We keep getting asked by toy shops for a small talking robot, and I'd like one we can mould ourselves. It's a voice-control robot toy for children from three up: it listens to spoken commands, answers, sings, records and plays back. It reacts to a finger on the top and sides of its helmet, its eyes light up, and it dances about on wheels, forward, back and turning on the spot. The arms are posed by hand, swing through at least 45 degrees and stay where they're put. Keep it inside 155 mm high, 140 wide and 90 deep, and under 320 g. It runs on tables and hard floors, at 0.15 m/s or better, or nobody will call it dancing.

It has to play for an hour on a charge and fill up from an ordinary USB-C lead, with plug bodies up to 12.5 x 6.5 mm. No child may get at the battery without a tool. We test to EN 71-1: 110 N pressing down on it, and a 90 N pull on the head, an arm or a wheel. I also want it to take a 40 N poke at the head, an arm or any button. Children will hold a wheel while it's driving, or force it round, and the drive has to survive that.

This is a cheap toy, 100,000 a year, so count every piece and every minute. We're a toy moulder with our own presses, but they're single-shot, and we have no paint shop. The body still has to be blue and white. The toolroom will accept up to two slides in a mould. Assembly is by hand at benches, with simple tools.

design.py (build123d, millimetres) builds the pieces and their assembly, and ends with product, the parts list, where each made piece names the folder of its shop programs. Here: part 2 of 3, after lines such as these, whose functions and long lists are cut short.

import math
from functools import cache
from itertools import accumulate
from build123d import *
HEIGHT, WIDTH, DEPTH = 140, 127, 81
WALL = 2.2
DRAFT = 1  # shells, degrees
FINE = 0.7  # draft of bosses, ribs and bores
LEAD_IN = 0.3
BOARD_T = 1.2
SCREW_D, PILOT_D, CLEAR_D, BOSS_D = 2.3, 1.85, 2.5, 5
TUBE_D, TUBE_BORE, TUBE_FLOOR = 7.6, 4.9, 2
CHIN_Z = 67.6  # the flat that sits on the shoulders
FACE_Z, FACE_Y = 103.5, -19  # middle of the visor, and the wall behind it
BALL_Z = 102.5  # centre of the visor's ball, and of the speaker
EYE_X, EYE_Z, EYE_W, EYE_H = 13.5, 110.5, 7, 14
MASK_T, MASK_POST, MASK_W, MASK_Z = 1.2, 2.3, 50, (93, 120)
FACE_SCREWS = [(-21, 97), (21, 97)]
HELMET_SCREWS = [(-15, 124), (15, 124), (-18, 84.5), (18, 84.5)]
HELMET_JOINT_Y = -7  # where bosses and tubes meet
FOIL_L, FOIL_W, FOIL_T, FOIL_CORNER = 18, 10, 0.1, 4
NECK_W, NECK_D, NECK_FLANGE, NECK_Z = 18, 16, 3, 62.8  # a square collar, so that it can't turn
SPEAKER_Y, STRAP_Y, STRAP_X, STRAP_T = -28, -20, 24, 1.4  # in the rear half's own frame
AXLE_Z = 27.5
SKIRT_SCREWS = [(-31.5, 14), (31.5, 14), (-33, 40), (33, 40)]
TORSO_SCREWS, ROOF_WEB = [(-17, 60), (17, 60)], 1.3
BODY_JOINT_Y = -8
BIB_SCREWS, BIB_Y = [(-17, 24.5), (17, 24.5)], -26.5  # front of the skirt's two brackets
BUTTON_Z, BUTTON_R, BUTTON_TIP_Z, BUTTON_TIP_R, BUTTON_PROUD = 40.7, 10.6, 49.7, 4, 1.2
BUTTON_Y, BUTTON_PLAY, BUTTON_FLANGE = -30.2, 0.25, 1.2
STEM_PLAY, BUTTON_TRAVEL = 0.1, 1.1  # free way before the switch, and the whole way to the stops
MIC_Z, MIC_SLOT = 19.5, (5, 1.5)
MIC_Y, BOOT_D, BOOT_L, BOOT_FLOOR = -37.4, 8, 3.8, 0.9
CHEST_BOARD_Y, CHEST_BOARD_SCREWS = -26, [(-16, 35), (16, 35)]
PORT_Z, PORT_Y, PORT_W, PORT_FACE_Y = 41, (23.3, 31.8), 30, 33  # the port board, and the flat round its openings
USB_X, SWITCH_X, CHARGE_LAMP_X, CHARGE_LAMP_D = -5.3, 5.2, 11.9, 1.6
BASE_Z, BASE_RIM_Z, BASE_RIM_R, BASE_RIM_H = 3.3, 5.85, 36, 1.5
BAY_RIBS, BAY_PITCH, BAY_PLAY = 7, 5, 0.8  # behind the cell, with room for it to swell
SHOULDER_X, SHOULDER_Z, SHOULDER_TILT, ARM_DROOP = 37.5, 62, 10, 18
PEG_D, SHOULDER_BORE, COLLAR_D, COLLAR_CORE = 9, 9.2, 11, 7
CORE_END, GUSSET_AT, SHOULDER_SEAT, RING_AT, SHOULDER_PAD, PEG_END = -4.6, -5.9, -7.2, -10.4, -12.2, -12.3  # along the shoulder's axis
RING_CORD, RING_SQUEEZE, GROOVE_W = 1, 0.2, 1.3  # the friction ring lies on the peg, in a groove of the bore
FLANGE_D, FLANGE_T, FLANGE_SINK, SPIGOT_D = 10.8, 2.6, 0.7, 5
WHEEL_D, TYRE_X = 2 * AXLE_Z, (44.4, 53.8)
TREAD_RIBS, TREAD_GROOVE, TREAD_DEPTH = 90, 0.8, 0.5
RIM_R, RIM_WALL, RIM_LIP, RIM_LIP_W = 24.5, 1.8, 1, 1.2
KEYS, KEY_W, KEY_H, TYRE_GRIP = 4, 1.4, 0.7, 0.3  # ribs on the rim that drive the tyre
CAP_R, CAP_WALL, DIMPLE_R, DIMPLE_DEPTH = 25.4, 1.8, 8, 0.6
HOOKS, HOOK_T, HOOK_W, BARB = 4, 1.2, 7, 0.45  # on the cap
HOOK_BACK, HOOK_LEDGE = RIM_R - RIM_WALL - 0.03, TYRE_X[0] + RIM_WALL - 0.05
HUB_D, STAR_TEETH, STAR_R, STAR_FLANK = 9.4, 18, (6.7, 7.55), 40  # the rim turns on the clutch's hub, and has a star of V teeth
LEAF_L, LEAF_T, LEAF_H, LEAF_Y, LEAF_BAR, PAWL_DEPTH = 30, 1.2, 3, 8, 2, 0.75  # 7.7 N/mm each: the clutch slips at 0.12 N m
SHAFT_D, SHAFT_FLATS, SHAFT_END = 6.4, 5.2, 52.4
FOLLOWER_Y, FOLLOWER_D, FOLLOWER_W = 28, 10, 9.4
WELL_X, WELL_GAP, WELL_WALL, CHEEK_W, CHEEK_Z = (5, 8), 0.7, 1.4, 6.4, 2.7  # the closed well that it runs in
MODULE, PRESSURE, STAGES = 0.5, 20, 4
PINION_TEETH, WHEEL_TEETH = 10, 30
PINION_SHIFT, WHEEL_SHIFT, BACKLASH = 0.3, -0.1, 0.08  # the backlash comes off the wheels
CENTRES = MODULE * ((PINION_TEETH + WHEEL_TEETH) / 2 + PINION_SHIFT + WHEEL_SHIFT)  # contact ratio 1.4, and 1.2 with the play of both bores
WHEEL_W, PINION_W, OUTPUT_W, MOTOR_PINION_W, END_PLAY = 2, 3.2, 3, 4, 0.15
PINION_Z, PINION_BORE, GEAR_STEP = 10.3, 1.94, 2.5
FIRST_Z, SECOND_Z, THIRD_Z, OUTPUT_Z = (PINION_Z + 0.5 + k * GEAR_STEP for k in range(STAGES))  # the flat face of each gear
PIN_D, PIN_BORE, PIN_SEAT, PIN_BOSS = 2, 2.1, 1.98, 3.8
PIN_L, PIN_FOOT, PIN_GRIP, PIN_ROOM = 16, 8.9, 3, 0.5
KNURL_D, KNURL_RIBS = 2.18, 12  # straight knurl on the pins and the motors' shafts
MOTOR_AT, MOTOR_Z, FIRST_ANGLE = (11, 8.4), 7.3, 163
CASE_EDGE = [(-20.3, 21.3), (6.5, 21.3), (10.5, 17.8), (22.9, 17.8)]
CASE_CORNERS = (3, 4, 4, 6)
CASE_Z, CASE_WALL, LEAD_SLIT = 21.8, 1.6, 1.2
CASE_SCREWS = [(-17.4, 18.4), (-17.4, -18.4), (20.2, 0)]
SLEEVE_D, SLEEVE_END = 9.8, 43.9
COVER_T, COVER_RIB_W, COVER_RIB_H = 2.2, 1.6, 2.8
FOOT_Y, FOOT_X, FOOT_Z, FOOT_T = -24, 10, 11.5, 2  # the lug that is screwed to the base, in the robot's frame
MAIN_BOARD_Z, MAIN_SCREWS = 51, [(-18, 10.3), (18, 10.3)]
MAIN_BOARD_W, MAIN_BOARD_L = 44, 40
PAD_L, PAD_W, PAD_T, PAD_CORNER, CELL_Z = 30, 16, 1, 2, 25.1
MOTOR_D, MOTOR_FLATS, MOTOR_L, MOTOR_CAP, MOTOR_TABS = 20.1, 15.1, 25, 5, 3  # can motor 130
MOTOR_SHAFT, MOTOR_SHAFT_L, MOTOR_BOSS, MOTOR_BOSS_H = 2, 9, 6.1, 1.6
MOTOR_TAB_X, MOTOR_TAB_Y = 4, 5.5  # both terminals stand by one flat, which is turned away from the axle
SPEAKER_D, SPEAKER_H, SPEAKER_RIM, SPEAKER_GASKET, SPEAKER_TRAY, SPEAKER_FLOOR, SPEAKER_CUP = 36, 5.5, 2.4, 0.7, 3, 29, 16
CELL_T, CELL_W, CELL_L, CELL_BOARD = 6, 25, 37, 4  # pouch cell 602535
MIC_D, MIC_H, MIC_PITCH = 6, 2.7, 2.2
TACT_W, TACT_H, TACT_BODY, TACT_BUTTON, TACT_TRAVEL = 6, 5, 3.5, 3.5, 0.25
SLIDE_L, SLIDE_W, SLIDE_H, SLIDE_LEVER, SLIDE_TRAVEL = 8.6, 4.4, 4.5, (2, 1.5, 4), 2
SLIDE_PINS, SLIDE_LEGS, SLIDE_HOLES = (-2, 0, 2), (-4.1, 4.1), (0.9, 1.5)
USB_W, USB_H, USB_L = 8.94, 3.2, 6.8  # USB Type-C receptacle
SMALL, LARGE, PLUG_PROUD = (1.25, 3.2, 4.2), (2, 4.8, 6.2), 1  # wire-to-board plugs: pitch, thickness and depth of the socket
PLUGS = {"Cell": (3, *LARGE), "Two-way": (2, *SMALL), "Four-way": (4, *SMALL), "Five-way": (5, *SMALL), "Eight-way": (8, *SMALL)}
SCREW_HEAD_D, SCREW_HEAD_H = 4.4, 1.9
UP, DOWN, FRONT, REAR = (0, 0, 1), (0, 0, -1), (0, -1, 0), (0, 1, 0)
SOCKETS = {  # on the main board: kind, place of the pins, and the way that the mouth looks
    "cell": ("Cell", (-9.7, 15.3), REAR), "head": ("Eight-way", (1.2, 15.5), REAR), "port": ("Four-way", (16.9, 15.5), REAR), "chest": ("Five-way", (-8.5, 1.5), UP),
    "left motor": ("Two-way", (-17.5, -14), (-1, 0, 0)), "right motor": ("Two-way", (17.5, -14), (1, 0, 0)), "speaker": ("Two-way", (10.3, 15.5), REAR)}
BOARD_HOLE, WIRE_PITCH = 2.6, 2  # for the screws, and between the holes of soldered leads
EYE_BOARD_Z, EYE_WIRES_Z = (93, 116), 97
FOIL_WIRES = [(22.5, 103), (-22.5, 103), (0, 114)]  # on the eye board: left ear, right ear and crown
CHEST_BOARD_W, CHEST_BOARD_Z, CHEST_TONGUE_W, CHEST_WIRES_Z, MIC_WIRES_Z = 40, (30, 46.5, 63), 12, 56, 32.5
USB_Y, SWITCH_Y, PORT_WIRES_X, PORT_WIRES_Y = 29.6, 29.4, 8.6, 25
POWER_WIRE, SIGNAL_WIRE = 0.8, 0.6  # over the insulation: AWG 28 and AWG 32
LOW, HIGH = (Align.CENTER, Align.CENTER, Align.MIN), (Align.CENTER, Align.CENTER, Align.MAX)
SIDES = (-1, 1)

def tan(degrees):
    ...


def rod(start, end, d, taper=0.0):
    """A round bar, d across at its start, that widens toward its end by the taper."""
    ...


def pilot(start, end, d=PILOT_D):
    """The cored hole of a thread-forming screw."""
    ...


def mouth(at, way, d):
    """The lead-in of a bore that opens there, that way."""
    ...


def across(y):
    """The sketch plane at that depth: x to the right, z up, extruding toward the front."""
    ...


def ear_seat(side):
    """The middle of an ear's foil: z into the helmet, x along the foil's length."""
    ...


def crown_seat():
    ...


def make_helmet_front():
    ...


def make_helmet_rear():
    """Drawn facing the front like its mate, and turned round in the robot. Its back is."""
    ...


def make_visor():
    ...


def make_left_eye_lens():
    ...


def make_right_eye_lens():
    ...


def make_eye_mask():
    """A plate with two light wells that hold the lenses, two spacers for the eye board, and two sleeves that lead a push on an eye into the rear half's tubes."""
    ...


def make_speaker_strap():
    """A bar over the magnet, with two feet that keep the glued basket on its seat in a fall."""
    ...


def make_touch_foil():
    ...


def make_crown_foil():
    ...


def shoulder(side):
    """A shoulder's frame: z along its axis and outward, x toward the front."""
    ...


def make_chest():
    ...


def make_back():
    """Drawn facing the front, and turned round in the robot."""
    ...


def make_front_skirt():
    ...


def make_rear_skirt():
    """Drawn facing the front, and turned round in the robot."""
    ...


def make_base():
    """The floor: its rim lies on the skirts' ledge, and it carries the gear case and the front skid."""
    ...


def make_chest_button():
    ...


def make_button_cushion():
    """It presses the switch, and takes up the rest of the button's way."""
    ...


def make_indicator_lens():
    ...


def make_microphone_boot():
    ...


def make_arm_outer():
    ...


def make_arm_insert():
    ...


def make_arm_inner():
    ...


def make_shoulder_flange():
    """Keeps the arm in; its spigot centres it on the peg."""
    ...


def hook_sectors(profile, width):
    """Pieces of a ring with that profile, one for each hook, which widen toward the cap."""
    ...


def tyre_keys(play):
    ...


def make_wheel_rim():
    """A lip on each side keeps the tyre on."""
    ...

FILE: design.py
def make_wheel_clutch():
    """Keyed and screwed to the shaft. The pawls on its two leaves drive the rim's star, and click over it either way when a child forces the wheel."""
    seat = STAR_R[1] - PAWL_DEPTH
    nose, flank = 0.26, (LEAF_Y - seat) / tan(STAR_FLANK)
    with BuildPart() as clutch:
        with BuildSketch(Plane.XY.offset(SHAFT_END)):
            RectangleRounded(LEAF_L + 2 * LEAF_BAR, 2 * (LEAF_Y + LEAF_T), 1.5)
            RectangleRounded(LEAF_L, 2 * LEAF_Y, 0.6, mode=Mode.SUBTRACT)
            for side in SIDES:
                Polygon(*[(side * x, side * y) for x, y in ((-nose, seat), (nose, seat), (nose + flank, LEAF_Y), (-nose - flank, LEAF_Y))], align=None)
        extrude(amount=-LEAF_H)
        with BuildSketch(Plane.XY.offset(SHAFT_END)):  # the bridge, which also keeps the rim on
            Rectangle(LEAF_L + 2 * LEAF_BAR, HUB_D + 2)
        extrude(amount=TUBE_FLOOR, taper=DRAFT)
        add(rod((0, 0, TYRE_X[0]), (0, 0, SHAFT_END), HUB_D, FINE))
        chamfer(clutch.edges().group_by(Axis.Z)[0], LEAD_IN)
        with BuildSketch(Plane.XY.offset(TYRE_X[0])):
            Circle(SHAFT_D / 2 + 0.05)
            Rectangle(SHAFT_D + 1, SHAFT_FLATS + 0.1, mode=Mode.INTERSECT)
        extrude(amount=SHAFT_END - TYRE_X[0], taper=FINE, mode=Mode.SUBTRACT)
        add([rod((0, 0, TYRE_X[0]), (0, 0, SHAFT_END + TUBE_FLOOR), CLEAR_D), mouth((0, 0, TYRE_X[0]), DOWN, SHAFT_D + 0.1)], mode=Mode.SUBTRACT)
    return clutch.part


@cache
def make_tyre():
    inner, outer = TYRE_X
    r, lip = RIM_R - TYRE_GRIP, RIM_R + RIM_LIP + 0.05  # stretched onto the rim, between its lips
    with BuildPart() as tyre:
        with BuildSketch(Plane.XZ) as section:
            with BuildLine():
                Polyline((lip, inner), (WHEEL_D / 2, inner), (WHEEL_D / 2, outer), (lip, outer), (lip, outer - RIM_LIP_W), (r + 0.045, outer - RIM_LIP_W), (r - 0.045, inner + RIM_LIP_W), (lip, inner + RIM_LIP_W), close=True)
            make_face()
            fillet(section.vertices().group_by(Axis.X)[-1], 1)
        revolve(axis=Axis.Z)
        add(tyre_keys(0.05), mode=Mode.SUBTRACT)
        with BuildSketch(Plane.XY.offset(inner - 1)):
            with PolarLocations(WHEEL_D / 2, TREAD_RIBS, 180 / TREAD_RIBS - 90):
                Rectangle(2 * TREAD_DEPTH, TREAD_GROOVE)
        extrude(amount=outer - inner + 2, mode=Mode.SUBTRACT)
    return tyre.part


def make_wheel_cap():
    """A dome with a dimple."""
    foot, top, ledge = TYRE_X[1], WIDTH / 2, HOOK_LEDGE
    back, barb, ceiling = HOOK_BACK, RIM_R - RIM_WALL + BARB, WIDTH / 2 - DIMPLE_DEPTH - CAP_WALL
    with BuildPart() as cap:
        with BuildSketch(Plane.XZ):
            with BuildLine():
                Polyline((back - 0.5, foot + 1.4), (back - 0.4, foot), (CAP_R, foot), (CAP_R - 0.1, foot + 0.8))
                RadiusArc((CAP_R - 0.1, foot + 0.8), (DIMPLE_R + 0.6, top), -36)
                Polyline((DIMPLE_R + 0.6, top), (DIMPLE_R, top), (DIMPLE_R - 0.5, top - DIMPLE_DEPTH), (0, top - DIMPLE_DEPTH), (0, ceiling), (DIMPLE_R + 1.5, ceiling))
                RadiusArc((DIMPLE_R + 1.5, ceiling), (back - 0.5, foot + 1.4), 34)
            make_face()
        revolve(axis=Axis.Z)
        tip, face = TYRE_X[0] + 0.1, back - HOOK_T  # hooks, whose square barbs catch under the rim's wall
        add(hook_sectors([(face, tip), (back - 0.1, tip), (barb, ledge - 0.35), (barb, ledge), (back, ledge), (back, foot + 2.2), (face - 0.15, foot + 3.2)], HOOK_W))
        collar = SHAFT_END + TUBE_FLOOR + 0.1  # round the screw: it bears on the clutch when the wheel is pushed in
        add(rod((0, 0, collar), (0, 0, ceiling), HUB_D - 1, FINE) - rod((0, 0, collar), (0, 0, ceiling), HUB_D - 3, -FINE))
    return cap.part


def make_follower():
    """A crowned roller, cored from both sides."""
    r, half = FOLLOWER_D / 2, FOLLOWER_W / 2
    with BuildPart() as roller:
        with BuildSketch(Plane.XZ):
            with BuildLine():
                Polyline((PIN_BORE / 2, 0), (PIN_BORE / 2, half), (2.05, half), (2.15, 0.8), (3.15, 0.8), (3.25, half), (r - 0.8, half))
                TangentArc((r, 0), (r - 0.8, half), tangent=(0, 1))
                mirror(about=Plane.XZ)
            make_face()
        revolve(axis=Axis.Z)
    return roller.part


# ================================================================ gear case and gears
def gear_centres():
    """Motor, first, second, third and output shaft: each lies one centre distance from the last."""
    motor, third, output = Vector(MOTOR_AT), Vector(-CENTRES, 0), Vector(0, 0)
    first = motor + Vector(CENTRES, 0).rotate(Axis.Z, FIRST_ANGLE)
    half = (third - first) / 2
    second = first + half + half.normalized().rotate(Axis.Z, -90) * math.sqrt(CENTRES**2 - half.length**2)
    return [motor, first, second, third, output]


def gear_angles():
    """How far each shaft is turned, so that a tooth of its pinion stands in a gap of the next wheel."""
    shafts, angles = gear_centres(), [0.0]
    for pinion, wheel in zip(shafts[-2::-1], shafts[:0:-1]):
        line = math.degrees(math.atan2(wheel.Y - pinion.Y, wheel.X - pinion.X))
        angles.insert(0, line - (angles[0] - line - 180 - 180 / WHEEL_TEETH) * WHEEL_TEETH / PINION_TEETH)
    return angles


@cache
def gear_outline(teeth, shift, thinning=0.0):
    """Involute teeth, the first on +x."""
    alpha, pitch = math.radians(PRESSURE), MODULE * teeth / 2
    base, root, tip = pitch * math.cos(alpha), pitch - MODULE * (1.25 - shift), pitch + MODULE * (1 + shift)
    thick = MODULE * (math.pi / 2 + 2 * shift * math.tan(alpha)) - thinning

    def point(r, side, tooth):
        roll = math.acos(min(base / r, 1))
        half = thick / (2 * pitch) + math.tan(alpha) - alpha - math.tan(roll) + roll
        return Vector(r, 0).rotate(Axis.Z, 360 * tooth / teeth + side * math.degrees(half))

    radii = [base + (tip - base) * (k / 4) ** 1.5 for k in range(5)]
    edges = []
    for k in range(teeth):
        up, down = [point(r, -1, k) for r in radii], [point(r, 1, k) for r in radii[::-1]]
        edges += [Edge.make_line(point(root, -1, k), up[0]), Edge.make_spline(up), Edge.make_three_point_arc(up[-1], point(tip, 0, k), down[0]), Edge.make_spline(down),
                  Edge.make_line(down[-1], point(root, 1, k)), Edge.make_three_point_arc(point(root, 1, k), point(root, 0, k + 0.5), point(root, -1, k + 1))]
    return Face(Wire(edges))


def make_motor_pinion():
    with BuildPart() as pinion:
        extrude(gear_outline(PINION_TEETH, PINION_SHIFT), MOTOR_PINION_W)
        Hole(PINION_BORE / 2)
        add(mouth((0, 0, 0), DOWN, PINION_BORE), mode=Mode.SUBTRACT)
    return pinion.part


@cache
def make_compound_gear():
    with BuildPart() as gear:
        extrude(gear_outline(WHEEL_TEETH, WHEEL_SHIFT, BACKLASH), WHEEL_W)
        extrude(gear_outline(PINION_TEETH, PINION_SHIFT), WHEEL_W + PINION_W)
        Hole(PIN_BORE / 2)
        add(mouth((0, 0, 0), DOWN, PIN_BORE), mode=Mode.SUBTRACT)
    return gear.part


@cache
def make_output_gear():
    """The last wheel with its shaft: it turns on a pin inside and in the cover's sleeve outside."""
    journal, middle = SLEEVE_END - 2.5, (OUTPUT_Z + SHAFT_END) / 2
    with BuildPart() as gear:
        extrude(Pos(0, 0, OUTPUT_Z) * gear_outline(WHEEL_TEETH, WHEEL_SHIFT, BACKLASH), OUTPUT_W)
        add(rod((0, 0, journal), (0, 0, OUTPUT_Z + 1), SHAFT_D, FINE))
        add(rod((0, 0, journal), (0, 0, TYRE_X[0] - 0.1), SHAFT_D))
        with BuildSketch(Plane.XY.offset(TYRE_X[0] - 0.1)):
            Circle(SHAFT_D / 2)
            Rectangle(SHAFT_D + 1, SHAFT_FLATS, mode=Mode.INTERSECT)
        extrude(amount=SHAFT_END - TYRE_X[0] + 0.1, taper=FINE)
        chamfer(gear.edges().group_by(Axis.Z)[-1], LEAD_IN)
        add([rod((0, 0, OUTPUT_Z), (0, 0, PIN_FOOT + PIN_L + PIN_ROOM + END_PLAY), PIN_BORE), mouth((0, 0, OUTPUT_Z), DOWN, PIN_BORE)], mode=Mode.SUBTRACT)
        add(rod((0, 0, PIN_FOOT + PIN_L), (0, 0, middle - 1), PIN_D - 0.3, -FINE), mode=Mode.SUBTRACT)  # cored on beyond the pin
        add(pilot((0, 0, SHAFT_END), (0, 0, middle + 1)), mode=Mode.SUBTRACT)
    return gear.part


def case_outline(inset):
    with BuildSketch() as outline:
        Polygon(*[(x, -y) for x, y in CASE_EDGE], *CASE_EDGE[::-1], align=None)
        for (x, _), radius in zip(CASE_EDGE, CASE_CORNERS):
            fillet([v for v in outline.vertices() if abs(v.X - x) < 0.01 and any(abs(abs(v.Y) - y) < 0.01 for _, y in CASE_EDGE)], radius)
        if inset:
            offset(amount=-inset)
    return outline.sketch


def motor_prism(at, grow, z0, z1, taper):
    """The can's outline, grown all round, from z0 to z1."""
    with BuildPart() as prism:
        with BuildSketch(Plane.XY.offset(z0)):
            with Locations(at):
                Rectangle(MOTOR_D + 10, MOTOR_FLATS + 2 * grow)
        extrude(amount=z1 - z0, taper=taper)
        add(rod((*at, z0), (*at, z1), MOTOR_D + 2 * grow, -taper), mode=Mode.INTERSECT)
    return prism.part


def gear_pins():
    """For each steel pin: its place, the flat face of its gear, and its foot. The first stands at the motor's edge."""
    return list(zip(gear_centres()[1:], (FIRST_Z, SECOND_Z, THIRD_Z, OUTPUT_Z), (MOTOR_Z, PIN_FOOT, PIN_FOOT, PIN_FOOT)))


def case_room():
    """What is hollow in the frame, seen from one side: the room of that side's gears, and the pocket of the other side's motor."""
    web, (x, y), back = CASE_WALL / 2, MOTOR_AT, MOTOR_L - MOTOR_Z
    with BuildPart() as room:
        extrude(Pos(0, 0, web) * case_outline(CASE_WALL + 0.25), CASE_Z, taper=-FINE)
        for side, top in ((1, MOTOR_Z + CASE_WALL), (-1, back)):  # the two motors' tubes
            add(motor_prism((x, side * y), CASE_WALL, 0, top, FINE), mode=Mode.SUBTRACT)
            with BuildSketch():  # fills the corners between tube and wall
                Polygon(*[(x, -side * 0.7), (30, -side * 0.7), (30, side * 25), (x - 3, side * 25)][::side], align=None)
            extrude(amount=top, taper=FINE, mode=Mode.SUBTRACT)
        for at, top, _ in gear_pins():
            add(rod((at.X, at.Y, top - END_PLAY), (at.X, at.Y, 0), PIN_BOSS, FINE), mode=Mode.SUBTRACT)
        with BuildSketch():  # ties the output shaft's boss to the tube beside it
            Rectangle(6, PIN_BOSS + 0.2, rotation=-math.degrees(math.atan2(y, x)), align=(Align.MIN, Align.CENTER))
        extrude(amount=back, taper=FINE, mode=Mode.SUBTRACT)
        for at in CASE_SCREWS:
            add(rod((*at, CASE_Z + 1), (*at, 0), BOSS_D, FINE), mode=Mode.SUBTRACT)
        add(motor_prism((x, -y), 0.05, -MOTOR_Z, CASE_Z + 1, -FINE))
        add(rod((x, -y, -MOTOR_Z), (x, -y, -MOTOR_Z - CASE_WALL - 0.5), MOTOR_BOSS + 0.2))
        for at, top, foot in gear_pins():  # each seat grips at its foot, and has draft above that
            add(rod((at.X, at.Y, foot + PIN_GRIP), (at.X, at.Y, foot), PIN_SEAT))
            add([rod((at.X, at.Y, foot + PIN_GRIP), (at.X, at.Y, top), PIN_D + 0.02, FINE), mouth((at.X, at.Y, top - END_PLAY), UP, PIN_SEAT)])
        for at in CASE_SCREWS:
            add(pilot((*at, CASE_Z), (*at, 2)))
    return room.part


def well_room():
    """The inside of the follower's well, from its roof down through the floor."""
    with BuildPart() as room:
        with BuildSketch(Plane.XZ.offset(AXLE_Z - FOLLOWER_D - WELL_GAP)):
            with Locations((FOLLOWER_Y, 0)):
                Rectangle(FOLLOWER_D + 2 * (WELL_GAP - 0.1), 2 * (WELL_X[0] - 0.05))
        extrude(amount=FOLLOWER_D + 10, taper=-FINE)
    return room.part


def follower_well():
    """Closed but for its bottom, with two cheeks that reach through the base; its roof runs on as the floor of the cell's bay."""
    front, rear = spread(2, FOLLOWER_D + 2 * (WELL_GAP + WELL_WALL), FOLLOWER_Y)
    near, far = spread(2, CHEEK_W, FOLLOWER_Y)
    floor, rim, roof = BASE_Z + WALL + 0.05, BASE_RIM_Z + BASE_RIM_H + 0.05, FOLLOWER_D + WELL_GAP + WELL_WALL + 0.1
    with BuildPart() as well:
        with BuildSketch(Plane((0, -AXLE_Z, 0))):
            Polygon((front, floor), (near, floor), (near, CHEEK_Z + 0.6), (near + 1, CHEEK_Z), (far - 1, CHEEK_Z), (far, CHEEK_Z + 0.6), (far, rim), (rear, rim), (rear, roof), (front, roof), align=None)
        extrude(amount=WELL_X[1], both=True, taper=FINE)
        with BuildSketch(Plane((0, -AXLE_Z, 0))):
            with Locations((front, roof)):
                Rectangle(CASE_EDGE[-1][0] + PAD_T + CELL_T + BAY_PLAY - front, WELL_WALL + 0.2, align=(Align.MIN, Align.MAX))
        extrude(amount=CELL_L / 2, both=True, taper=FINE)
        add(well_room(), mode=Mode.SUBTRACT)
        with Locations((FOLLOWER_Y, FOLLOWER_D / 2 - AXLE_Z)):
            Hole(PIN_SEAT / 2)
    return well.part


@cache
def make_gear_frame():
    front, low, deck = CASE_EDGE[0][0], CASE_EDGE[-1][1], MAIN_BOARD_Z - AXLE_Z
    with BuildPart() as frame:
        extrude(case_outline(0), CASE_Z, both=True, taper=FINE)
        with BuildSketch():  # the foot, the rib under the main board, and the rib that backs the port board against a push
            with Locations((FOOT_Y - 3, FOOT_Z - AXLE_Z - 0.05)):
                Rectangle(front + 1 - FOOT_Y + 3, FOOT_T + 0.1, align=Align.MIN)
            with Locations((front + 3.5, deck)):
                Rectangle(1.6, 3, align=(Align.CENTER, Align.MAX))
            with Locations((PORT_Y[0] - 0.15, PORT_Z + BOARD_T / 2 - AXLE_Z)):
                Rectangle(2, BOARD_T + 1, align=(Align.MAX, Align.CENTER))
        extrude(amount=FOOT_X + 3, both=True, taper=FINE)
        with BuildSketch():  # backs the chest board behind its switch, and leaves a driver room over the foot's screws
            with Locations((CHEST_BOARD_Y + BOARD_T + 0.05, BUTTON_Z - AXLE_Z)):
                Rectangle(front + 1 - CHEST_BOARD_Y - BOARD_T, CASE_WALL, align=(Align.MIN, Align.CENTER))
        extrude(amount=FOOT_X - 4, both=True, taper=FINE)
        with BuildSketch(Plane.XZ):
            with Locations((FOOT_Y, 0)), GridLocations(0, 2 * FOOT_X + 4, 1, 2):
                SlotCenterToCenter(4, CLEAR_D, rotation=90)
        extrude(amount=AXLE_Z, mode=Mode.SUBTRACT)
        for x, y in MAIN_SCREWS:
            add(rod((y, deck, x), (y, low - 0.8, x), BOSS_D, FINE))
            add(pilot((y, deck, x), (y, low, x)), mode=Mode.SUBTRACT)
        add(follower_well())
        room = case_room()
        add(room, mode=Mode.SUBTRACT)
        add(room.rotate(Axis.X, 180), mode=Mode.SUBTRACT)
    return frame.part


@cache
def make_gear_cover():
    (x, y), top = MOTOR_AT, CASE_Z + COVER_T
    with BuildPart() as cover:
        extrude(Pos(0, 0, CASE_Z) * case_outline(0.2), COVER_T, taper=DRAFT)
        with BuildSketch(Plane.XY.offset(top)):  # ribs carry the sleeve to the screws, and to the top and bottom edges
            for end in [Vector(at) for at in CASE_SCREWS] + [Vector(0, side * (CASE_EDGE[0][1] + 1.5)) for side in SIDES]:
                Rectangle(end.length - 2.7, COVER_RIB_W, rotation=math.degrees(math.atan2(end.Y, end.X)), align=(Align.MIN, Align.CENTER))
        extrude(amount=COVER_RIB_H, taper=DRAFT)
        for at, z, foot in gear_pins()[:-1]:
            low, end = z + WHEEL_W + PINION_W + END_PLAY, foot + PIN_L
            add(rod((at.X, at.Y, low), (at.X, at.Y, top - 0.5), PIN_BOSS, FINE))
            add(rod((at.X, at.Y, end + PIN_ROOM + 1.2), (at.X, at.Y, top - 0.5), PIN_BOSS + 0.4, DRAFT))
            add([rod((at.X, at.Y, end + PIN_ROOM), (at.X, at.Y, low), PIN_D + 0.03, FINE), mouth((at.X, at.Y, low), DOWN, PIN_BORE + 0.1)], mode=Mode.SUBTRACT)
        add(rod((0, 0, SLEEVE_END), (0, 0, OUTPUT_Z + OUTPUT_W + END_PLAY), SLEEVE_D - 0.1, FINE))  # the output shaft's sleeve
        add(rod((0, 0, SLEEVE_END), (0, 0, OUTPUT_Z), SHAFT_D + 0.2, FINE), mode=Mode.SUBTRACT)
        add(rod((x, -y, MOTOR_L - MOTOR_Z), (x, -y, top - 0.5), MOTOR_BOSS + 2.4, FINE))  # holds the other side's motor by its rear bearing
        add(rod((x, -y, MOTOR_L - MOTOR_Z), (x, -y, CASE_Z), MOTOR_BOSS + 0.2, -FINE), mode=Mode.SUBTRACT)
        with BuildSketch(Plane.XY.offset(CASE_Z)):
            with Locations(*CASE_SCREWS):
                Circle(CLEAR_D / 2)
            for side in SIDES:  # that motor's leads, with their plug on, are laid in from the edge
                with Locations(Location((x + side * MOTOR_TAB_X, -y - MOTOR_TAB_Y), -90)):
                    Circle(1.3)
                    Rectangle(15, LEAD_SLIT, align=(Align.MIN, Align.CENTER))
        extrude(amount=COVER_T, mode=Mode.SUBTRACT)
    return cover.part


def make_cell_pad():
    """Foam tape."""
    with BuildPart() as pad:
        with BuildSketch():
            RectangleRounded(PAD_L, PAD_W, PAD_CORNER)
        extrude(amount=PAD_T)
    return pad.part


# ================================================================ boards
def make_main_board():
    with BuildPart() as board:
        with BuildSketch():
            RectangleRounded(MAIN_BOARD_W, MAIN_BOARD_L, 3)
            with Locations(*MAIN_SCREWS):
                Circle(BOARD_HOLE / 2, mode=Mode.SUBTRACT)
        extrude(amount=BOARD_T)
    return board.part


def make_eye_board():
    """Its origin lies between the eyes."""
    with BuildPart() as board:
        with BuildSketch():
            with Locations((0, sum(EYE_BOARD_Z) / 2 - EYE_Z)):
                RectangleRounded(MASK_W, EYE_BOARD_Z[1] - EYE_BOARD_Z[0], 3)
            with Locations(*[(x, z - EYE_Z) for x, z in FACE_SCREWS]):
                Circle(BOARD_HOLE / 2, mode=Mode.SUBTRACT)
        extrude(amount=BOARD_T)
    return board.part


def make_chest_board():
    """Its origin lies behind the button; a tongue reaches up to the indicator."""
    low, high, top = (z - BUTTON_Z for z in CHEST_BOARD_Z)
    half = [(CHEST_BOARD_W / 2, low), (CHEST_BOARD_W / 2, high), (CHEST_TONGUE_W / 2, high), (CHEST_TONGUE_W / 2, top)]
    with BuildPart() as board:
        with BuildSketch() as outline:
            Polygon(*half, *[(-x, y) for x, y in half[::-1]], align=None)
            fillet(outline.vertices(), 2)
            with Locations(*[(x, z - BUTTON_Z) for x, z in CHEST_BOARD_SCREWS]):
                Circle(BOARD_HOLE / 2, mode=Mode.SUBTRACT)
        extrude(amount=BOARD_T)
    return board.part


def make_port_board():
    """Its corners are cut back to follow the skirt."""
    front, rear = PORT_Y
    half = [(PORT_W / 2, front), (PORT_W / 2, rear - 2), (PORT_W / 2 - 3.5, rear)]
    with BuildPart() as board:
        with BuildSketch():
            Polygon(*half, *[(-x, y) for x, y in half[::-1]], align=None)
            for places, d in zip((SLIDE_PINS, SLIDE_LEGS), SLIDE_HOLES):
                with Locations(*[(SWITCH_X + x, SWITCH_Y) for x in places]):
                    Circle(d / 2, mode=Mode.SUBTRACT)
        extrude(amount=BOARD_T)
    return board.part


# ================================================================ bought parts
def tapping_screw(length):
    with BuildPart() as screw:
        with BuildSketch(Plane.XZ):
            with BuildLine():
                Polyline((SCREW_HEAD_D / 2, 1.1), (SCREW_HEAD_D / 2, 0), (SCREW_D / 2, 0), (SCREW_D / 2, 1.84 - length), (0.25, -length), (0, -length), (0, SCREW_HEAD_H), (1.4, SCREW_HEAD_H))
                TangentArc((1.4, SCREW_HEAD_H), (SCREW_HEAD_D / 2, 1.1), tangent=(1, 0))
            make_face()
        revolve(axis=Axis.Z)
        with Locations((0, 0, SCREW_HEAD_H)), PolarLocations(0, 2, angular_range=180):
            Box(2.3, 0.5, 1, align=HIGH, mode=Mode.SUBTRACT)
    return screw.part


def make_short_screw():
    return tapping_screw(6)


def make_screw():
    return tapping_screw(8)


def make_long_screw():
    return tapping_screw(12)


def knurl(z0, z1):
    """The ribs of a straight knurl, which bite into a moulded bore."""
    with BuildPart() as ribs:
        with BuildSketch(Plane.XY.offset(z0)):
            with PolarLocations(KNURL_D / 2 - 0.2, KNURL_RIBS):
                RegularPolygon(0.2, 4)
        extrude(amount=z1 - z0)
    return ribs.solids()


def make_steel_pin():
    with BuildPart() as pin:
        Cylinder(PIN_D / 2, PIN_L, align=LOW)
        chamfer(pin.edges().filter_by(GeomType.CIRCLE), 0.2)
        add(knurl(0.3, PIN_GRIP - 0.2))
    return pin.part


def make_friction_ring():
    with BuildPart() as ring:
        Torus((PEG_D + RING_CORD) / 2, RING_CORD / 2)
    return ring.part


def make_motor():
    with BuildPart() as motor:
        add(motor_prism((0, 0), 0, 0, MOTOR_CAP - MOTOR_L, 0))
        fillet(motor.faces().sort_by(Axis.Z)[-1].edges(), 0.9)
        add(motor_prism((0, 0), -0.5, MOTOR_CAP - MOTOR_L, -MOTOR_L, 0))  # plastic end cap
        Cylinder(MOTOR_BOSS / 2, MOTOR_BOSS_H, align=LOW)
        Cylinder(MOTOR_SHAFT / 2 + 0.02, 2 * MOTOR_BOSS_H + 2, mode=Mode.SUBTRACT)
        with Locations((0, 0, -MOTOR_L)):
            Cylinder(MOTOR_BOSS / 2, MOTOR_TABS / 2, align=HIGH)  # rear bearing
            with Locations((0, MOTOR_TAB_Y)):
                Box(MOTOR_TAB_X, 1.6, MOTOR_TABS - 0.5, align=HIGH)  # suppressor
                with GridLocations(2 * MOTOR_TAB_X, 0, 2, 1):
                    Box(2, 0.4, MOTOR_TABS, align=HIGH)  # terminals
    return motor.part


def make_motor_shaft():
    with BuildPart() as shaft:
        with Locations((0, 0, MOTOR_SHAFT_L)):
            Cylinder(MOTOR_SHAFT / 2, MOTOR_SHAFT_L + MOTOR_BOSS_H + 0.9, align=HIGH)
        chamfer(shaft.edges().group_by(Axis.Z)[-1], 0.2)
        add(knurl(PINION_Z - MOTOR_Z + 0.5, PINION_Z - MOTOR_Z + MOTOR_PINION_W))
    return shaft.part


def make_speaker():
    rim, lip, floor, tray = SPEAKER_D / 2, SPEAKER_D / 2 - SPEAKER_RIM, SPEAKER_FLOOR / 2, -SPEAKER_TRAY
    with BuildPart() as speaker:
        with BuildSketch(Plane.XZ):  # gasket, basket and magnet cup
            with BuildLine():
                Polyline((0, tray), (floor, tray), (lip - 0.8, -SPEAKER_GASKET), (lip, -SPEAKER_GASKET), (lip, 0), (rim, 0), (rim, -SPEAKER_GASKET - 0.5), (lip - 0.3, -SPEAKER_GASKET - 0.5),
                         (floor + 0.4, tray - 0.5), (SPEAKER_CUP / 2, tray - 0.5), (SPEAKER_CUP / 2, -SPEAKER_H), (0, -SPEAKER_H), close=True)
            make_face()
        revolve(axis=Axis.Z)
        with Locations((0, -(SPEAKER_FLOOR + SPEAKER_CUP) / 4, tray - 0.5)):
            Box(5, 3.6, 0.7, align=HIGH)  # terminals
    return speaker.part


def make_speaker_cone():
    lip, coil = SPEAKER_D / 2 - SPEAKER_RIM - 0.02, SPEAKER_CUP * 0.36
    line = [(lip, -SPEAKER_GASKET), (lip - 2.5, -SPEAKER_GASKET), (coil, 0.6 - SPEAKER_TRAY), (coil / 2, 1.5 - SPEAKER_TRAY), (0, 1.8 - SPEAKER_TRAY)]
    with BuildPart() as cone:
        with BuildSketch(Plane.XZ):
            with BuildLine():
                Polyline(*line, *[(r, z + 0.25) for r, z in line[::-1]], close=True)
            make_face()
        revolve(axis=Axis.Z)
    return cone.part


def make_cell():
    with BuildPart() as cell:
        Box(CELL_W, CELL_L - CELL_BOARD, CELL_T, align=(Align.CENTER, Align.MIN, Align.MIN))
        fillet(cell.edges().filter_by(Axis.Y), CELL_T * 0.3)
        chamfer(cell.faces().sort_by(Axis.Y)[0].edges(), 0.4)
    return cell.part


def make_cell_protection():
    with BuildPart() as tape:
        with Locations((0, CELL_L - CELL_BOARD / 2, CELL_T / 2)):
            Box(CELL_W - 1.5, CELL_BOARD, CELL_T * 0.8)
        fillet(tape.edges().filter_by(Axis.X), CELL_T * 0.12)
    return tape.part


def make_microphone():
    with BuildPart() as capsule:
        Cylinder(MIC_D / 2, MIC_H, align=LOW)
        fillet(capsule.edges().filter_by(GeomType.CIRCLE), 0.2)
        with GridLocations(MIC_PITCH, 0, 2, 1):
            Cylinder(0.65, 0.2, align=HIGH)  # solder pads
    return capsule.part


def make_chest_switch():
    with BuildPart() as body:
        Box(TACT_W, TACT_W, TACT_BODY, align=LOW)
        with GridLocations(TACT_W + 1.4, 4.5, 2, 2):
            Box(1.6, 0.7, 0.3, align=LOW)  # terminals
        with Locations((0, 0, TACT_BODY)):
            Cylinder(TACT_BUTTON / 2 + 0.1, 2.6, mode=Mode.SUBTRACT)
    return body.part


def make_chest_switch_plunger():
    with BuildPart() as plunger:
        with Locations((0, 0, TACT_H)):
            Cylinder(TACT_BUTTON / 2, TACT_H - TACT_BODY + 0.8, align=HIGH)
        chamfer(plunger.faces().sort_by(Axis.Z)[-1].edges(), 0.15)
    return plunger.part


def make_power_switch():
    """Its lever looks toward +y; its legs are clipped."""
    with BuildPart() as body:
        Box(SLIDE_L, SLIDE_H, SLIDE_W, align=LOW)
        with Locations((0, SLIDE_H / 2, SLIDE_W / 2)):
            Box(SLIDE_LEVER[0] + SLIDE_TRAVEL + 0.04, 2, SLIDE_LEVER[1] + 0.2, mode=Mode.SUBTRACT)
        with Locations(*[(x, 0) for x in SLIDE_PINS]):
            Box(0.6, 0.4, BOARD_T + 1, align=HIGH)
        with Locations(*[(x, 0) for x in SLIDE_LEGS]):
            Box(0.3, 1.1, BOARD_T + 1, align=HIGH)
    return body.part


def make_power_switch_lever():
    with BuildPart() as lever:
        with Locations((-SLIDE_TRAVEL / 2, SLIDE_H / 2 - 0.95, SLIDE_W / 2)):
            Box(SLIDE_LEVER[0], SLIDE_LEVER[2] + 0.95, SLIDE_LEVER[1], align=(Align.CENTER, Align.MIN, Align.CENTER))
    return lever.part


def make_usb_socket():
    """USB Type-C receptacle, its mouth toward +y."""
    with BuildPart() as socket:
        with BuildSketch(across(USB_L / 2)):
            with Locations((0, USB_H / 2)):
                RectangleRounded(USB_W, USB_H, 1.3)
        extrude(amount=USB_L)
        with BuildSketch(across(USB_L / 2)):
            with Locations((0, USB_H / 2)):
                RectangleRounded(8.34, 2.56, 1.1)
                Rectangle(6.69, 0.7, mode=Mode.SUBTRACT)  # the tongue
        extrude(amount=6.2, mode=Mode.SUBTRACT)
    return socket.part


def wire_socket(kind):
    """A shrouded header with a keyway, its mouth up."""
    ways, pitch, thick, deep = PLUGS[kind]
    with BuildPart() as socket:
        Box(ways * pitch + 1.75, thick, deep, align=LOW)
        with Locations((0, 0, 1.2)):
            Box(ways * pitch + 0.75, thick - 1, deep, align=LOW, mode=Mode.SUBTRACT)
            Box(1, thick, deep, align=(Align.CENTER, Align.MIN, Align.MIN), mode=Mode.SUBTRACT)
    return socket.part


def wire_plug(kind):
    ways, pitch, thick, deep = PLUGS[kind]
    with BuildPart() as plug:
        with Locations((0, 0, 1.2)):
            Box(ways * pitch + 0.78, thick - 1, deep + PLUG_PROUD - 1.2, align=LOW)
            Box(0.9, thick / 2, deep - 1.2, align=(Align.CENTER, Align.MIN, Align.MIN))  # the key
        with Locations((0, 0, deep + PLUG_PROUD)):
            Box(ways * pitch + 1.75, thick - 1, PLUG_PROUD - 0.1, align=HIGH)  # the grip
    return plug.part


def make_cell_socket():
    return wire_socket("Cell")


def make_two_way_socket():
    return wire_socket("Two-way")


def make_four_way_socket():
    return wire_socket("Four-way")


def make_five_way_socket():
    return wire_socket("Five-way")


def make_eight_way_socket():
    return wire_socket("Eight-way")


def make_cell_plug():
    return wire_plug("Cell")


def make_two_way_plug():
    return wire_plug("Two-way")


def make_four_way_plug():
    return wire_plug("Four-way")


def make_five_way_plug():
    return wire_plug("Five-way")


def make_eight_way_plug():
    return wire_plug("Eight-way")


# ================================================================ places
HOME, TURNED = Location(), Rot(0, 0, 180)
LEFT, RIGHT = 1, -1  # the robot's own left is +x
EYE_BOARD_Y = FACE_Y + WALL + MASK_T + MASK_POST + BOARD_T  # its back


def facing(at, way, x_dir=(1, 0, 0)):
    """A place whose z looks that way."""
    return Plane(at, x_dir=x_dir, z_dir=way).location


def axle(side):
    """The frame of one side's gears and wheel: x back, z outward along the axle."""
    return facing((0, 0, AXLE_Z), (side, 0, 0), REAR)


def on_shaft(side, shaft, z):
    """A place on one of the five shafts, turned so that its teeth are in mesh."""
    at = gear_centres()[shaft]
    return axle(side) * Pos(at.X, at.Y, z) * Rot(0, 0, gear_angles()[shaft])


def arm(side):
    return shoulder(side).location * Rot(0, 0, side * ARM_DROOP)


def socket_place(name):
    kind, (x, y), way = SOCKETS[name]
    top = MAIN_BOARD_Z + BOARD_T
    if way == UP:
        return Pos(x, y, top)
    return facing((x, y, top + PLUGS[kind][2] / 2), way, Vector(UP).cross(Vector(way)))


def sockets(kind):
    return [name for name, entry in SOCKETS.items() if entry[0] == kind]


def spread(count, pitch, middle=0):
    """Evenly spaced places about a middle."""
    return [middle + (k - (count - 1) / 2) * pitch for k in range(count)]


def plug_ends(name):
    """Where the leads leave a plug of the main board."""
    ways, pitch, _, deep = PLUGS[SOCKETS[name][0]]
    return [(socket_place(name) * Pos(x, 0, deep + PLUG_PROUD)).position for x in spread(ways, pitch)]

def lead(colour, d, *corners):
    """A wire that runs straight from corner to corner, and round each on a radius of three and a half diameters."""
    corners = [Vector(corner) for corner in corners]
    ways = [(b - a).normalized() for a, b in zip(corners, corners[1:])]
    through = [(corners[0], ways[0])]
    for corner, before, after in zip(corners[1:], ways, ways[1:]):
        reach = 3.5 * d * tan(before.get_angle(after) / 2)
        through += [(corner - before * reach, before), (corner + after * reach, after)]
    through.append((corners[-1], ways[-1]))
    return {"d": d, "finish": f"{colour} plastic", "through": [["frame", [round(v, 2) for v in at], [round(v, 3) for v in way]] for at, way in through]}


def harness():
    """All leads."""
    leads, two = [], ("red", "black")

    def left_to_right(name):
        return sorted(plug_ends(name), key=lambda p: p.X)

    for side, name in ((LEFT, "left motor"), (RIGHT, "right motor")):  # out through the far cover, and over its ribs to the front
        ends, x = sorted(plug_ends(name), key=lambda p: p.Y), -side * (CASE_Z + COVER_T + COVER_RIB_H + 0.7)
        for k, (colour, end, tab) in enumerate(zip(two, ends, (-MOTOR_TAB_X, MOTOR_TAB_X))):
            start = (axle(side) * Pos(MOTOR_AT[0] + tab, MOTOR_AT[1] + MOTOR_TAB_Y, MOTOR_Z - MOTOR_L - MOTOR_TABS)).position
            rise = [(x + side * 0.9, start.Y, start.Z), (x, start.Y, start.Z + 9), (x, start.Y, 35 + k)] if start.Z < AXLE_Z else [(x, start.Y, start.Z), (x, start.Y - 5, start.Z + 2 * k)]
            leads.append(lead(colour, POWER_WIRE, start, *rise, (x, end.Y, 44 + k), (end.X - side * 2.9, end.Y, 49), (end.X - side * 2.9, end.Y, end.Z), end))
    cell_x, cell_y = -CELL_L / 2, CASE_EDGE[-1][0] + PAD_T + CELL_T / 2
    for k, (colour, end) in enumerate(zip(("red", "black", "white"), plug_ends("cell"))):  # the white one is the thermistor's
        x, y, z = cell_x - 3 - 1.1 * k, end.Y + 2.9, CELL_Z + 5 - 5 * k
        leads.append(lead(colour, POWER_WIRE, (cell_x, cell_y, z), (x, cell_y, z), (x + 0.6, y - 2.2, 45 + k), (end.X, y, 47 + 1.2 * k), (end.X, y, end.Z), end))
    for colour, end, x in zip(("red", "black", "white", "yellow"), left_to_right("port"), spread(4, WIRE_PITCH, PORT_WIRES_X)):
        start = Vector(x, PORT_WIRES_Y, PORT_Z + BOARD_T)
        leads.append(lead(colour, POWER_WIRE, start, start + Vector(0, 0, 1.5), (end.X, end.Y + 2.9, 49.9), end + Vector(0, 2.9, 0), end))
    chest_y = CHEST_BOARD_Y + BOARD_T
    for colour, end, x in zip(("red", "blue", "black", "yellow", "white"), plug_ends("chest"), spread(5, WIRE_PITCH)):
        leads.append(lead(colour, SIGNAL_WIRE, (x, chest_y, CHEST_WIRES_Z), (x, chest_y + 3, CHEST_WIRES_Z), end + Vector(0, -12, 3), end + Vector(0, 0, 3), end))
    for colour, pad, x in zip(two, spread(2, MIC_PITCH), spread(2, WIRE_PITCH)):
        leads.append(lead(colour, SIGNAL_WIRE, (pad, MIC_Y + BOOT_FLOOR + MIC_H + 0.2, MIC_Z), (pad, chest_y + 2.8, MIC_Z), (x, chest_y + 2.8, MIC_WIRES_Z), (x, chest_y, MIC_WIRES_Z)))
    for seat, (x, z) in zip((ear_seat(LEFT), ear_seat(RIGHT), crown_seat()), FOIL_WIRES):  # each foil to its sensor on the eye board
        leads.append(lead("white", SIGNAL_WIRE, seat.offset(FOIL_T).origin, seat.offset(5).origin, (x, EYE_BOARD_Y + 5, z), (x, EYE_BOARD_Y, z)))

    def through_neck(x, y, end):
        """Down the neck, back over the sockets, and round into the plug."""
        return (x, y, CHIN_Z + 8), (x, y, NECK_Z - 2.2), (end.X, end.Y - 4, NECK_Z - 2.2), (end.X, end.Y + 3, NECK_Z - 2.2), end + Vector(0, 3, 0), end

    # the head's leads lie in a loop in the helmet, which gives 30 mm for plugging them in
    colours = ("red", "black", "orange", "green", "blue", "white", "grey", "violet")
    for colour, end, x in zip(colours, left_to_right("head"), spread(len(colours), WIRE_PITCH)):
        loop = [(x, y, EYE_WIRES_Z + rise) for y, rise in ((EYE_BOARD_Y, 0), (-6, 0), (-6, 16), (2, 16))]
        leads.append(lead(colour, SIGNAL_WIRE, *loop, *through_neck(x / 2, 2, end)))
    tab_y, tab_z = -SPEAKER_Y - SPEAKER_TRAY - 1.2, BALL_Z - (SPEAKER_FLOOR + SPEAKER_CUP) / 4
    for k, (colour, end, x) in enumerate(zip(two, left_to_right("speaker"), spread(2, 3))):
        loop = [(x, y, tab_z + rise) for y, rise in ((tab_y, 0), (tab_y - 10, 0), (tab_y - 10, 16), (4, 16))]
        leads.append(lead(colour, POWER_WIRE, *loop, *through_neck(4.8 + k, 4, end)))
    return leads


if __name__ == "__main__":
    BOTH = (LEFT, RIGHT)
    screw, short_screw, long_screw, pin = make_screw(), make_short_screw(), make_long_screw(), make_steel_pin()
    motor, motor_shaft, pinion, gear, cover = make_motor(), make_motor_shaft(), make_motor_pinion(), make_compound_gear(), make_gear_cover()
    rim, cap, insert, flange, ring, foil = make_wheel_rim(), make_wheel_cap(), make_arm_insert(), make_shoulder_flange(), make_friction_ring(), make_touch_foil()
    clutch = make_wheel_clutch()
    cell_place = facing((CELL_L / 2, CASE_EDGE[-1][0] + PAD_T, CELL_Z), REAR, (0, 0, -1))
    speaker_place = facing((0, -SPEAKER_Y, BALL_Z), REAR, (-1, 0, 0))
    chest_switch_place = facing((0, CHEST_BOARD_Y, BUTTON_Z), FRONT)
    power_switch_place = Pos(SWITCH_X, SWITCH_Y, PORT_Z + BOARD_T)

    assembly = Compound(children=[
        HOME * make_front_skirt(),  # Front skirt-1
        TURNED * make_rear_skirt(),  # Rear skirt-1
        HOME * make_chest(),  # Chest-1
        TURNED * make_back(),  # Back-1
        HOME * make_base(),  # Base-1
        HOME * make_chest_button(),  # Chest button-1
        facing((0, CHEST_BOARD_Y - TACT_H - STEM_PLAY, BUTTON_Z), FRONT) * make_button_cushion(),  # Button cushion-1
        HOME * make_indicator_lens(),  # Indicator lens-1
        facing((0, MIC_Y, MIC_Z), REAR) * make_microphone_boot(),  # Microphone boot-1
        facing((0, MIC_Y + BOOT_FLOOR + MIC_H, MIC_Z), FRONT) * make_microphone(),  # Microphone-1
        facing((0, CHEST_BOARD_Y + BOARD_T, BUTTON_Z), FRONT) * make_chest_board(),  # Chest board-1
        chest_switch_place * make_chest_switch(),  # Chest switch-1
        chest_switch_place * make_chest_switch_plunger(),  # Chest switch plunger-1
        HOME * make_helmet_front(),  # Helmet front-1
        TURNED * make_helmet_rear(),  # Helmet rear-1
        HOME * make_visor(),  # Visor-1
        HOME * make_left_eye_lens(),  # Left eye lens-1
        HOME * make_right_eye_lens(),  # Right eye lens-1
        HOME * make_eye_mask(),  # Eye mask-1
        facing((0, EYE_BOARD_Y, EYE_Z), FRONT) * make_eye_board(),  # Eye board-1
        *[ear_seat(side).location * foil for side in BOTH],  # Touch foil
        crown_seat().location * make_crown_foil(),  # Crown foil-1
        speaker_place * make_speaker(),  # Speaker-1
        speaker_place * make_speaker_cone(),  # Speaker cone-1
        facing((0, -STRAP_Y, BALL_Z), REAR) * make_speaker_strap(),  # Speaker strap-1
        *[arm(side) * make_arm_outer() for side in BOTH],  # Arm outer
        *[arm(side) * insert for side in BOTH],  # Arm insert
        *[arm(side) * make_arm_inner() for side in BOTH],  # Arm inner
        *[arm(side) * Pos(0, 0, RING_AT) * ring for side in BOTH],  # Friction ring
        *[arm(side) * Pos(0, 0, PEG_END) * flange for side in BOTH],  # Shoulder flange
        axle(LEFT) * make_gear_frame(),  # Gear frame-1
        *[axle(side) * cover for side in BOTH],  # Gear cover
        *[axle(side) * Pos(*MOTOR_AT, MOTOR_Z) * motor for side in BOTH],  # Motor
        *[on_shaft(side, 0, MOTOR_Z) * motor_shaft for side in BOTH],  # Motor shaft
        *[on_shaft(side, 0, PINION_Z) * pinion for side in BOTH],  # Motor pinion
        *[on_shaft(side, shaft, z) * gear for shaft, z in enumerate((FIRST_Z, SECOND_Z, THIRD_Z), 1) for side in BOTH],  # Compound gear
        *[axle(side) * make_output_gear() for side in BOTH],  # Output gear
        *[axle(side) * Pos(at.X, at.Y, foot) * pin for side in BOTH for at, _, foot in gear_pins()],  # Steel pin
        facing((PIN_L / 2, FOLLOWER_Y, FOLLOWER_D / 2), (-1, 0, 0), REAR) * pin,  # Steel pin-9
        facing((0, FOLLOWER_Y, FOLLOWER_D / 2), (1, 0, 0), REAR) * make_follower(),  # Follower-1
        *[axle(side) * rim for side in BOTH],  # Wheel rim
        *[axle(side) * clutch for side in BOTH],  # Wheel clutch
        *[axle(side) * make_tyre() for side in BOTH],  # Tyre
        *[axle(side) * cap for side in BOTH],  # Wheel cap
        facing((0, CASE_EDGE[-1][0], CELL_Z), REAR) * make_cell_pad(),  # Cell pad-1
        cell_place * make_cell(),  # Cell-1
        cell_place * make_cell_protection(),  # Cell protection-1
        Pos(0, 0, MAIN_BOARD_Z) * make_main_board(),  # Main board-1
        socket_place("cell") * make_cell_socket(),  # Cell socket-1
        socket_place("cell") * make_cell_plug(),  # Cell plug-1
        *[socket_place(name) * make_two_way_socket() for name in sockets("Two-way")],  # Two-way socket
        socket_place("port") * make_four_way_socket(),  # Four-way socket-1
        socket_place("chest") * make_five_way_socket(),  # Five-way socket-1
        socket_place("head") * make_eight_way_socket(),  # Eight-way socket-1
        *[socket_place(name) * make_two_way_plug() for name in sockets("Two-way")],  # Two-way plug
        socket_place("port") * make_four_way_plug(),  # Four-way plug-1
        socket_place("chest") * make_five_way_plug(),  # Five-way plug-1
        socket_place("head") * make_eight_way_plug(),  # Eight-way plug-1
        Pos(0, 0, PORT_Z) * make_port_board(),  # Port board-1
        Pos(USB_X, USB_Y, PORT_Z + BOARD_T) * make_usb_socket(),  # USB socket-1
        power_switch_place * make_power_switch(),  # Power switch-1
        power_switch_place * make_power_switch_lever(),  # Power switch lever-1
        *[axle(side) * Pos(x, y, CASE_Z + COVER_T) * screw for side in BOTH for x, y in CASE_SCREWS],  # Screw
        *[Pos(side * FOOT_X, FOOT_Y, FOOT_Z + FOOT_T) * screw for side in BOTH],  # Screw
        *[facing((x, HELMET_JOINT_Y + TUBE_FLOOR, z), REAR) * screw for x, z in HELMET_SCREWS],  # Screw
        *[facing((x, BIB_Y + WALL, z), REAR) * screw for x, z in BIB_SCREWS],  # Screw
        *[facing((x, BODY_JOINT_Y + TUBE_FLOOR, z), REAR) * screw for x, z in SKIRT_SCREWS + TORSO_SCREWS],  # Screw
        *[axle(side) * Pos(0, 0, SHAFT_END + TUBE_FLOOR) * screw for side in BOTH],  # Screw
        *[arm(side) * Pos(0, 0, PEG_END - FLANGE_T + FLANGE_SINK) * Rot(180, 0, 0) * screw for side in BOTH],  # Screw
        *[Pos(x, y, MAIN_BOARD_Z + BOARD_T) * short_screw for x, y in MAIN_SCREWS],  # Short screw
        *[facing((x, CHEST_BOARD_Y + BOARD_T, z), REAR) * short_screw for x, z in CHEST_BOARD_SCREWS],  # Short screw
        *[facing((side * STRAP_X, -STRAP_Y - STRAP_T, BALL_Z), FRONT) * short_screw for side in BOTH],  # Short screw
        *[facing((x, EYE_BOARD_Y, z), REAR) * long_screw for x, z in FACE_SCREWS],  # Long screw
    ])

    BLUE, WHITE, BLACK = "#1f9df0 plastic", "#f2f2f4 plastic", "black plastic"

    def made(name, material, finish, **more):
        return {name: {"folder": name.lower().replace(" ", "_"), "material": material, "finish": finish, **more}}

    def bought(name, what, material, finish, grams, **more):
        return {name: {"bought": what, "material": material, "finish": finish, "grams": grams, **more}}

    MOTOR_NAME = "small brushed DC motor 130, 6 V, 12500 rpm, with knurled shaft, both terminals by one flat, and 100 nF suppressor"
    CELL_NAME = "lithium pouch cell 602535, 3.7 V, 0.5 Ah, 6 x 25 x 37, with protection board, 10k thermistor and three leads"
    SPEAKER_NAME = "small loudspeaker 36 x 5.5, 8 ohm, 0.5 W"
    TACT_NAME = "tactile switch 6 x 6 x 5, surface mount, 1.6 N"
    SLIDE_NAME = "side-lever slide switch, 1 pole 2 ways, 0.1 A 12 V, 2 N, legs clipped"
    AMPS = {SMALL[0]: 1, LARGE[0]: 2}
    pieces = [
        *[made(name, "ABS", BLUE) for name in ("Front skirt", "Rear skirt", "Base", "Chest button", "Helmet front", "Helmet rear", "Arm insert", "Wheel cap")],
        *[made(name, "ABS", WHITE) for name in ("Chest", "Back", "Arm outer", "Arm inner")],
        *[made(name, "ABS", BLACK) for name in ("Eye mask", "Speaker strap", "Gear frame", "Gear cover", "Wheel rim")],
        made("Visor", "PC", "#121214 plastic"),
        *[made(name, "PC", "#ffd9a0 plastic") for name in ("Left eye lens", "Right eye lens")],
        made("Indicator lens", "PC", "#0a78f0 plastic"),
        *[made(name, "acetal (POM)", "white plastic") for name in ("Motor pinion", "Compound gear", "Output gear", "Wheel clutch", "Shoulder flange")],
        made("Follower", "acetal (POM)", BLACK),
        made("Tyre", "TPE", "black rubber"),
        *[made(name, "silicone", "black rubber") for name in ("Microphone boot", "Button cushion")],
        *[made(name, "copper", "copper") for name in ("Touch foil", "Crown foil")],
        made("Cell pad", "foam", "black foam"),
        *[made(name, "FR4", "green") for name in ("Main board", "Chest board", "Eye board", "Port board")],
        bought("Motor", MOTOR_NAME, "steel", "zinc steel", 16.6),
        bought("Motor shaft", MOTOR_NAME, "steel", "steel", 0.27),
        bought("Cell", CELL_NAME, "cell in aluminium foil", "aluminium", 8.9),
        bought("Cell protection", CELL_NAME, "polyimide tape over a board", "yellow", 0.8),
        bought("Speaker", SPEAKER_NAME, "zinc steel", "zinc steel", 8.5),
        bought("Speaker cone", SPEAKER_NAME, "paper or polyester film", "black", 0.26, flexible=True),
        bought("Microphone", "electret microphone in a 6 mm can, two solder pads, -42 dB, 2 V 0.5 mA", "aluminium", "aluminium", 0.25),
        bought("Chest switch", TACT_NAME, "pa6", BLACK, 0.25),
        bought("Chest switch plunger", TACT_NAME, "pom", "grey plastic", 0.03),
        bought("Power switch", SLIDE_NAME, "zinc steel", "zinc steel", 0.37),
        bought("Power switch lever", SLIDE_NAME, "pom", BLACK, 0.04),
        bought("USB socket", "USB Type-C receptacle, 6 pins, power only, 5 V 3 A", "stainless steel", "stainless steel", 0.6),
        *[bought(f"{kind} socket", f"keyed board header, {pitch} mm pitch, {ways} pins, {AMPS[pitch]} A", "PA6 with tinned brass pins", "ivory plastic", round(0.03 * ways * pitch, 2))
          for kind, (ways, pitch, _, _) in PLUGS.items()],
        *[bought(f"{kind} plug", f"keyed crimp plug, {pitch} mm pitch, {ways} ways, {AMPS[pitch]} A", "PA6 with tinned brass contacts", "white plastic", round(0.016 * ways * pitch, 2))
          for kind, (ways, pitch, _, _) in PLUGS.items()],
        {"Short screw": {"bought": "TAPPING 2.3x6"}, "Screw": {"bought": "TAPPING 2.3x8"}, "Long screw": {"bought": "TAPPING 2.3x12"}},
        bought("Steel pin", f"knurled pin {PIN_D} x {PIN_L} h8, with a straight knurl at one end", "steel", "steel", 0.39),
        {"Friction ring": {"bought": f"ORING {PEG_D}x{RING_CORD}"}},
    ]

    def copies(name, *numbers):
        return [f"{name}-{n}" for n in numbers]

    def put(names, way=None, travel=0, **more):
        return {"put": [names] if isinstance(names, str) else names, **({"from": list(way), "travel": travel} if way else {}), **more}

    bodies = {"frame": ["Front skirt-1"], "follower": ["Follower-1"], "button": ["Chest button-1", "Button cushion-1"], "plunger": ["Chest switch plunger-1"], "power lever": ["Power switch lever-1"]}
    joints = [
        {"name": "follower", "type": "hinge", "on": "frame", "moves": "follower", "at": [0, FOLLOWER_Y, FOLLOWER_D / 2], "axis": [1, 0, 0]},
        {"name": "button", "type": "slide", "on": "frame", "moves": "button", "at": [0, BUTTON_Y, BUTTON_Z], "axis": list(REAR), "range": [0, BUTTON_TRAVEL]},
        {"name": "plunger", "type": "slide", "on": "frame", "moves": "plunger", "at": [0, CHEST_BOARD_Y - TACT_BODY, BUTTON_Z], "axis": list(REAR), "range": [0, TACT_TRAVEL]},
        {"name": "power", "type": "slide", "on": "frame", "moves": "power lever", "at": [SWITCH_X, SWITCH_Y + SLIDE_H / 2, PORT_Z + BOARD_T + SLIDE_W / 2], "axis": [1, 0, 0], "range": [0, SLIDE_TRAVEL]}]
    stops = [
        {"joint": "button", "at": 0, "between": ["Chest button-1", "Chest-1"]}, {"joint": "button", "at": BUTTON_TRAVEL, "between": ["Chest button-1", "Chest board-1"]},
        *[{"joint": "power", "at": at, "between": ["Power switch lever-1", "Power switch-1"]} for at in (0, SLIDE_TRAVEL)]]
    joins = [
        ["Steel pin-9", "Gear frame-1", "press"],
        ["Cell pad-1", "Gear frame-1", "glue"], ["Cell-1", "Cell pad-1", "glue"],  # foam tape, from which the cell peels once back and rear skirt are off
        ["Cell protection-1", "Cell-1", "glue"],  # sold as one: welded to the cell's tabs and taped over
        ["Button cushion-1", "Chest button-1", "press"],
        ["Indicator lens-1", "Chest-1", "glue"], ["Microphone boot-1", "Chest-1", "press"], ["Microphone-1", "Microphone boot-1", "press"], ["Chest switch-1", "Chest board-1", "solder"],
        ["USB socket-1", "Port board-1", "solder"], ["Power switch-1", "Port board-1", "solder"], ["Speaker-1", "Helmet rear-1", "glue"],
        *[[copy, "Helmet front-1", "glue"] for copy in ("Touch foil-1", "Touch foil-2", "Crown foil-1")]]
    headers = {name: (f"{kind} socket-{n}", f"{kind} plug-{n}") for kind in PLUGS for n, name in enumerate(sockets(kind), 1)}
    for socket, plug in headers.values():  # a plug holds by its contacts and a friction catch, and pulls out by hand
        joins += [[socket, "Main board-1", "solder"], [plug, socket, "press"]]

    def plug_in(*names):
        """Each plug comes on its lead, and goes in once that lead's unit is in place."""
        return [put(headers[name][1], SOCKETS[name][2], PLUGS[SOCKETS[name][0]][3] - 0.5) for name in names]

    couples, drives, motor_steps, gear_steps, cover_steps, arm_steps, wheel_steps = [], [], [], [], [], [], []
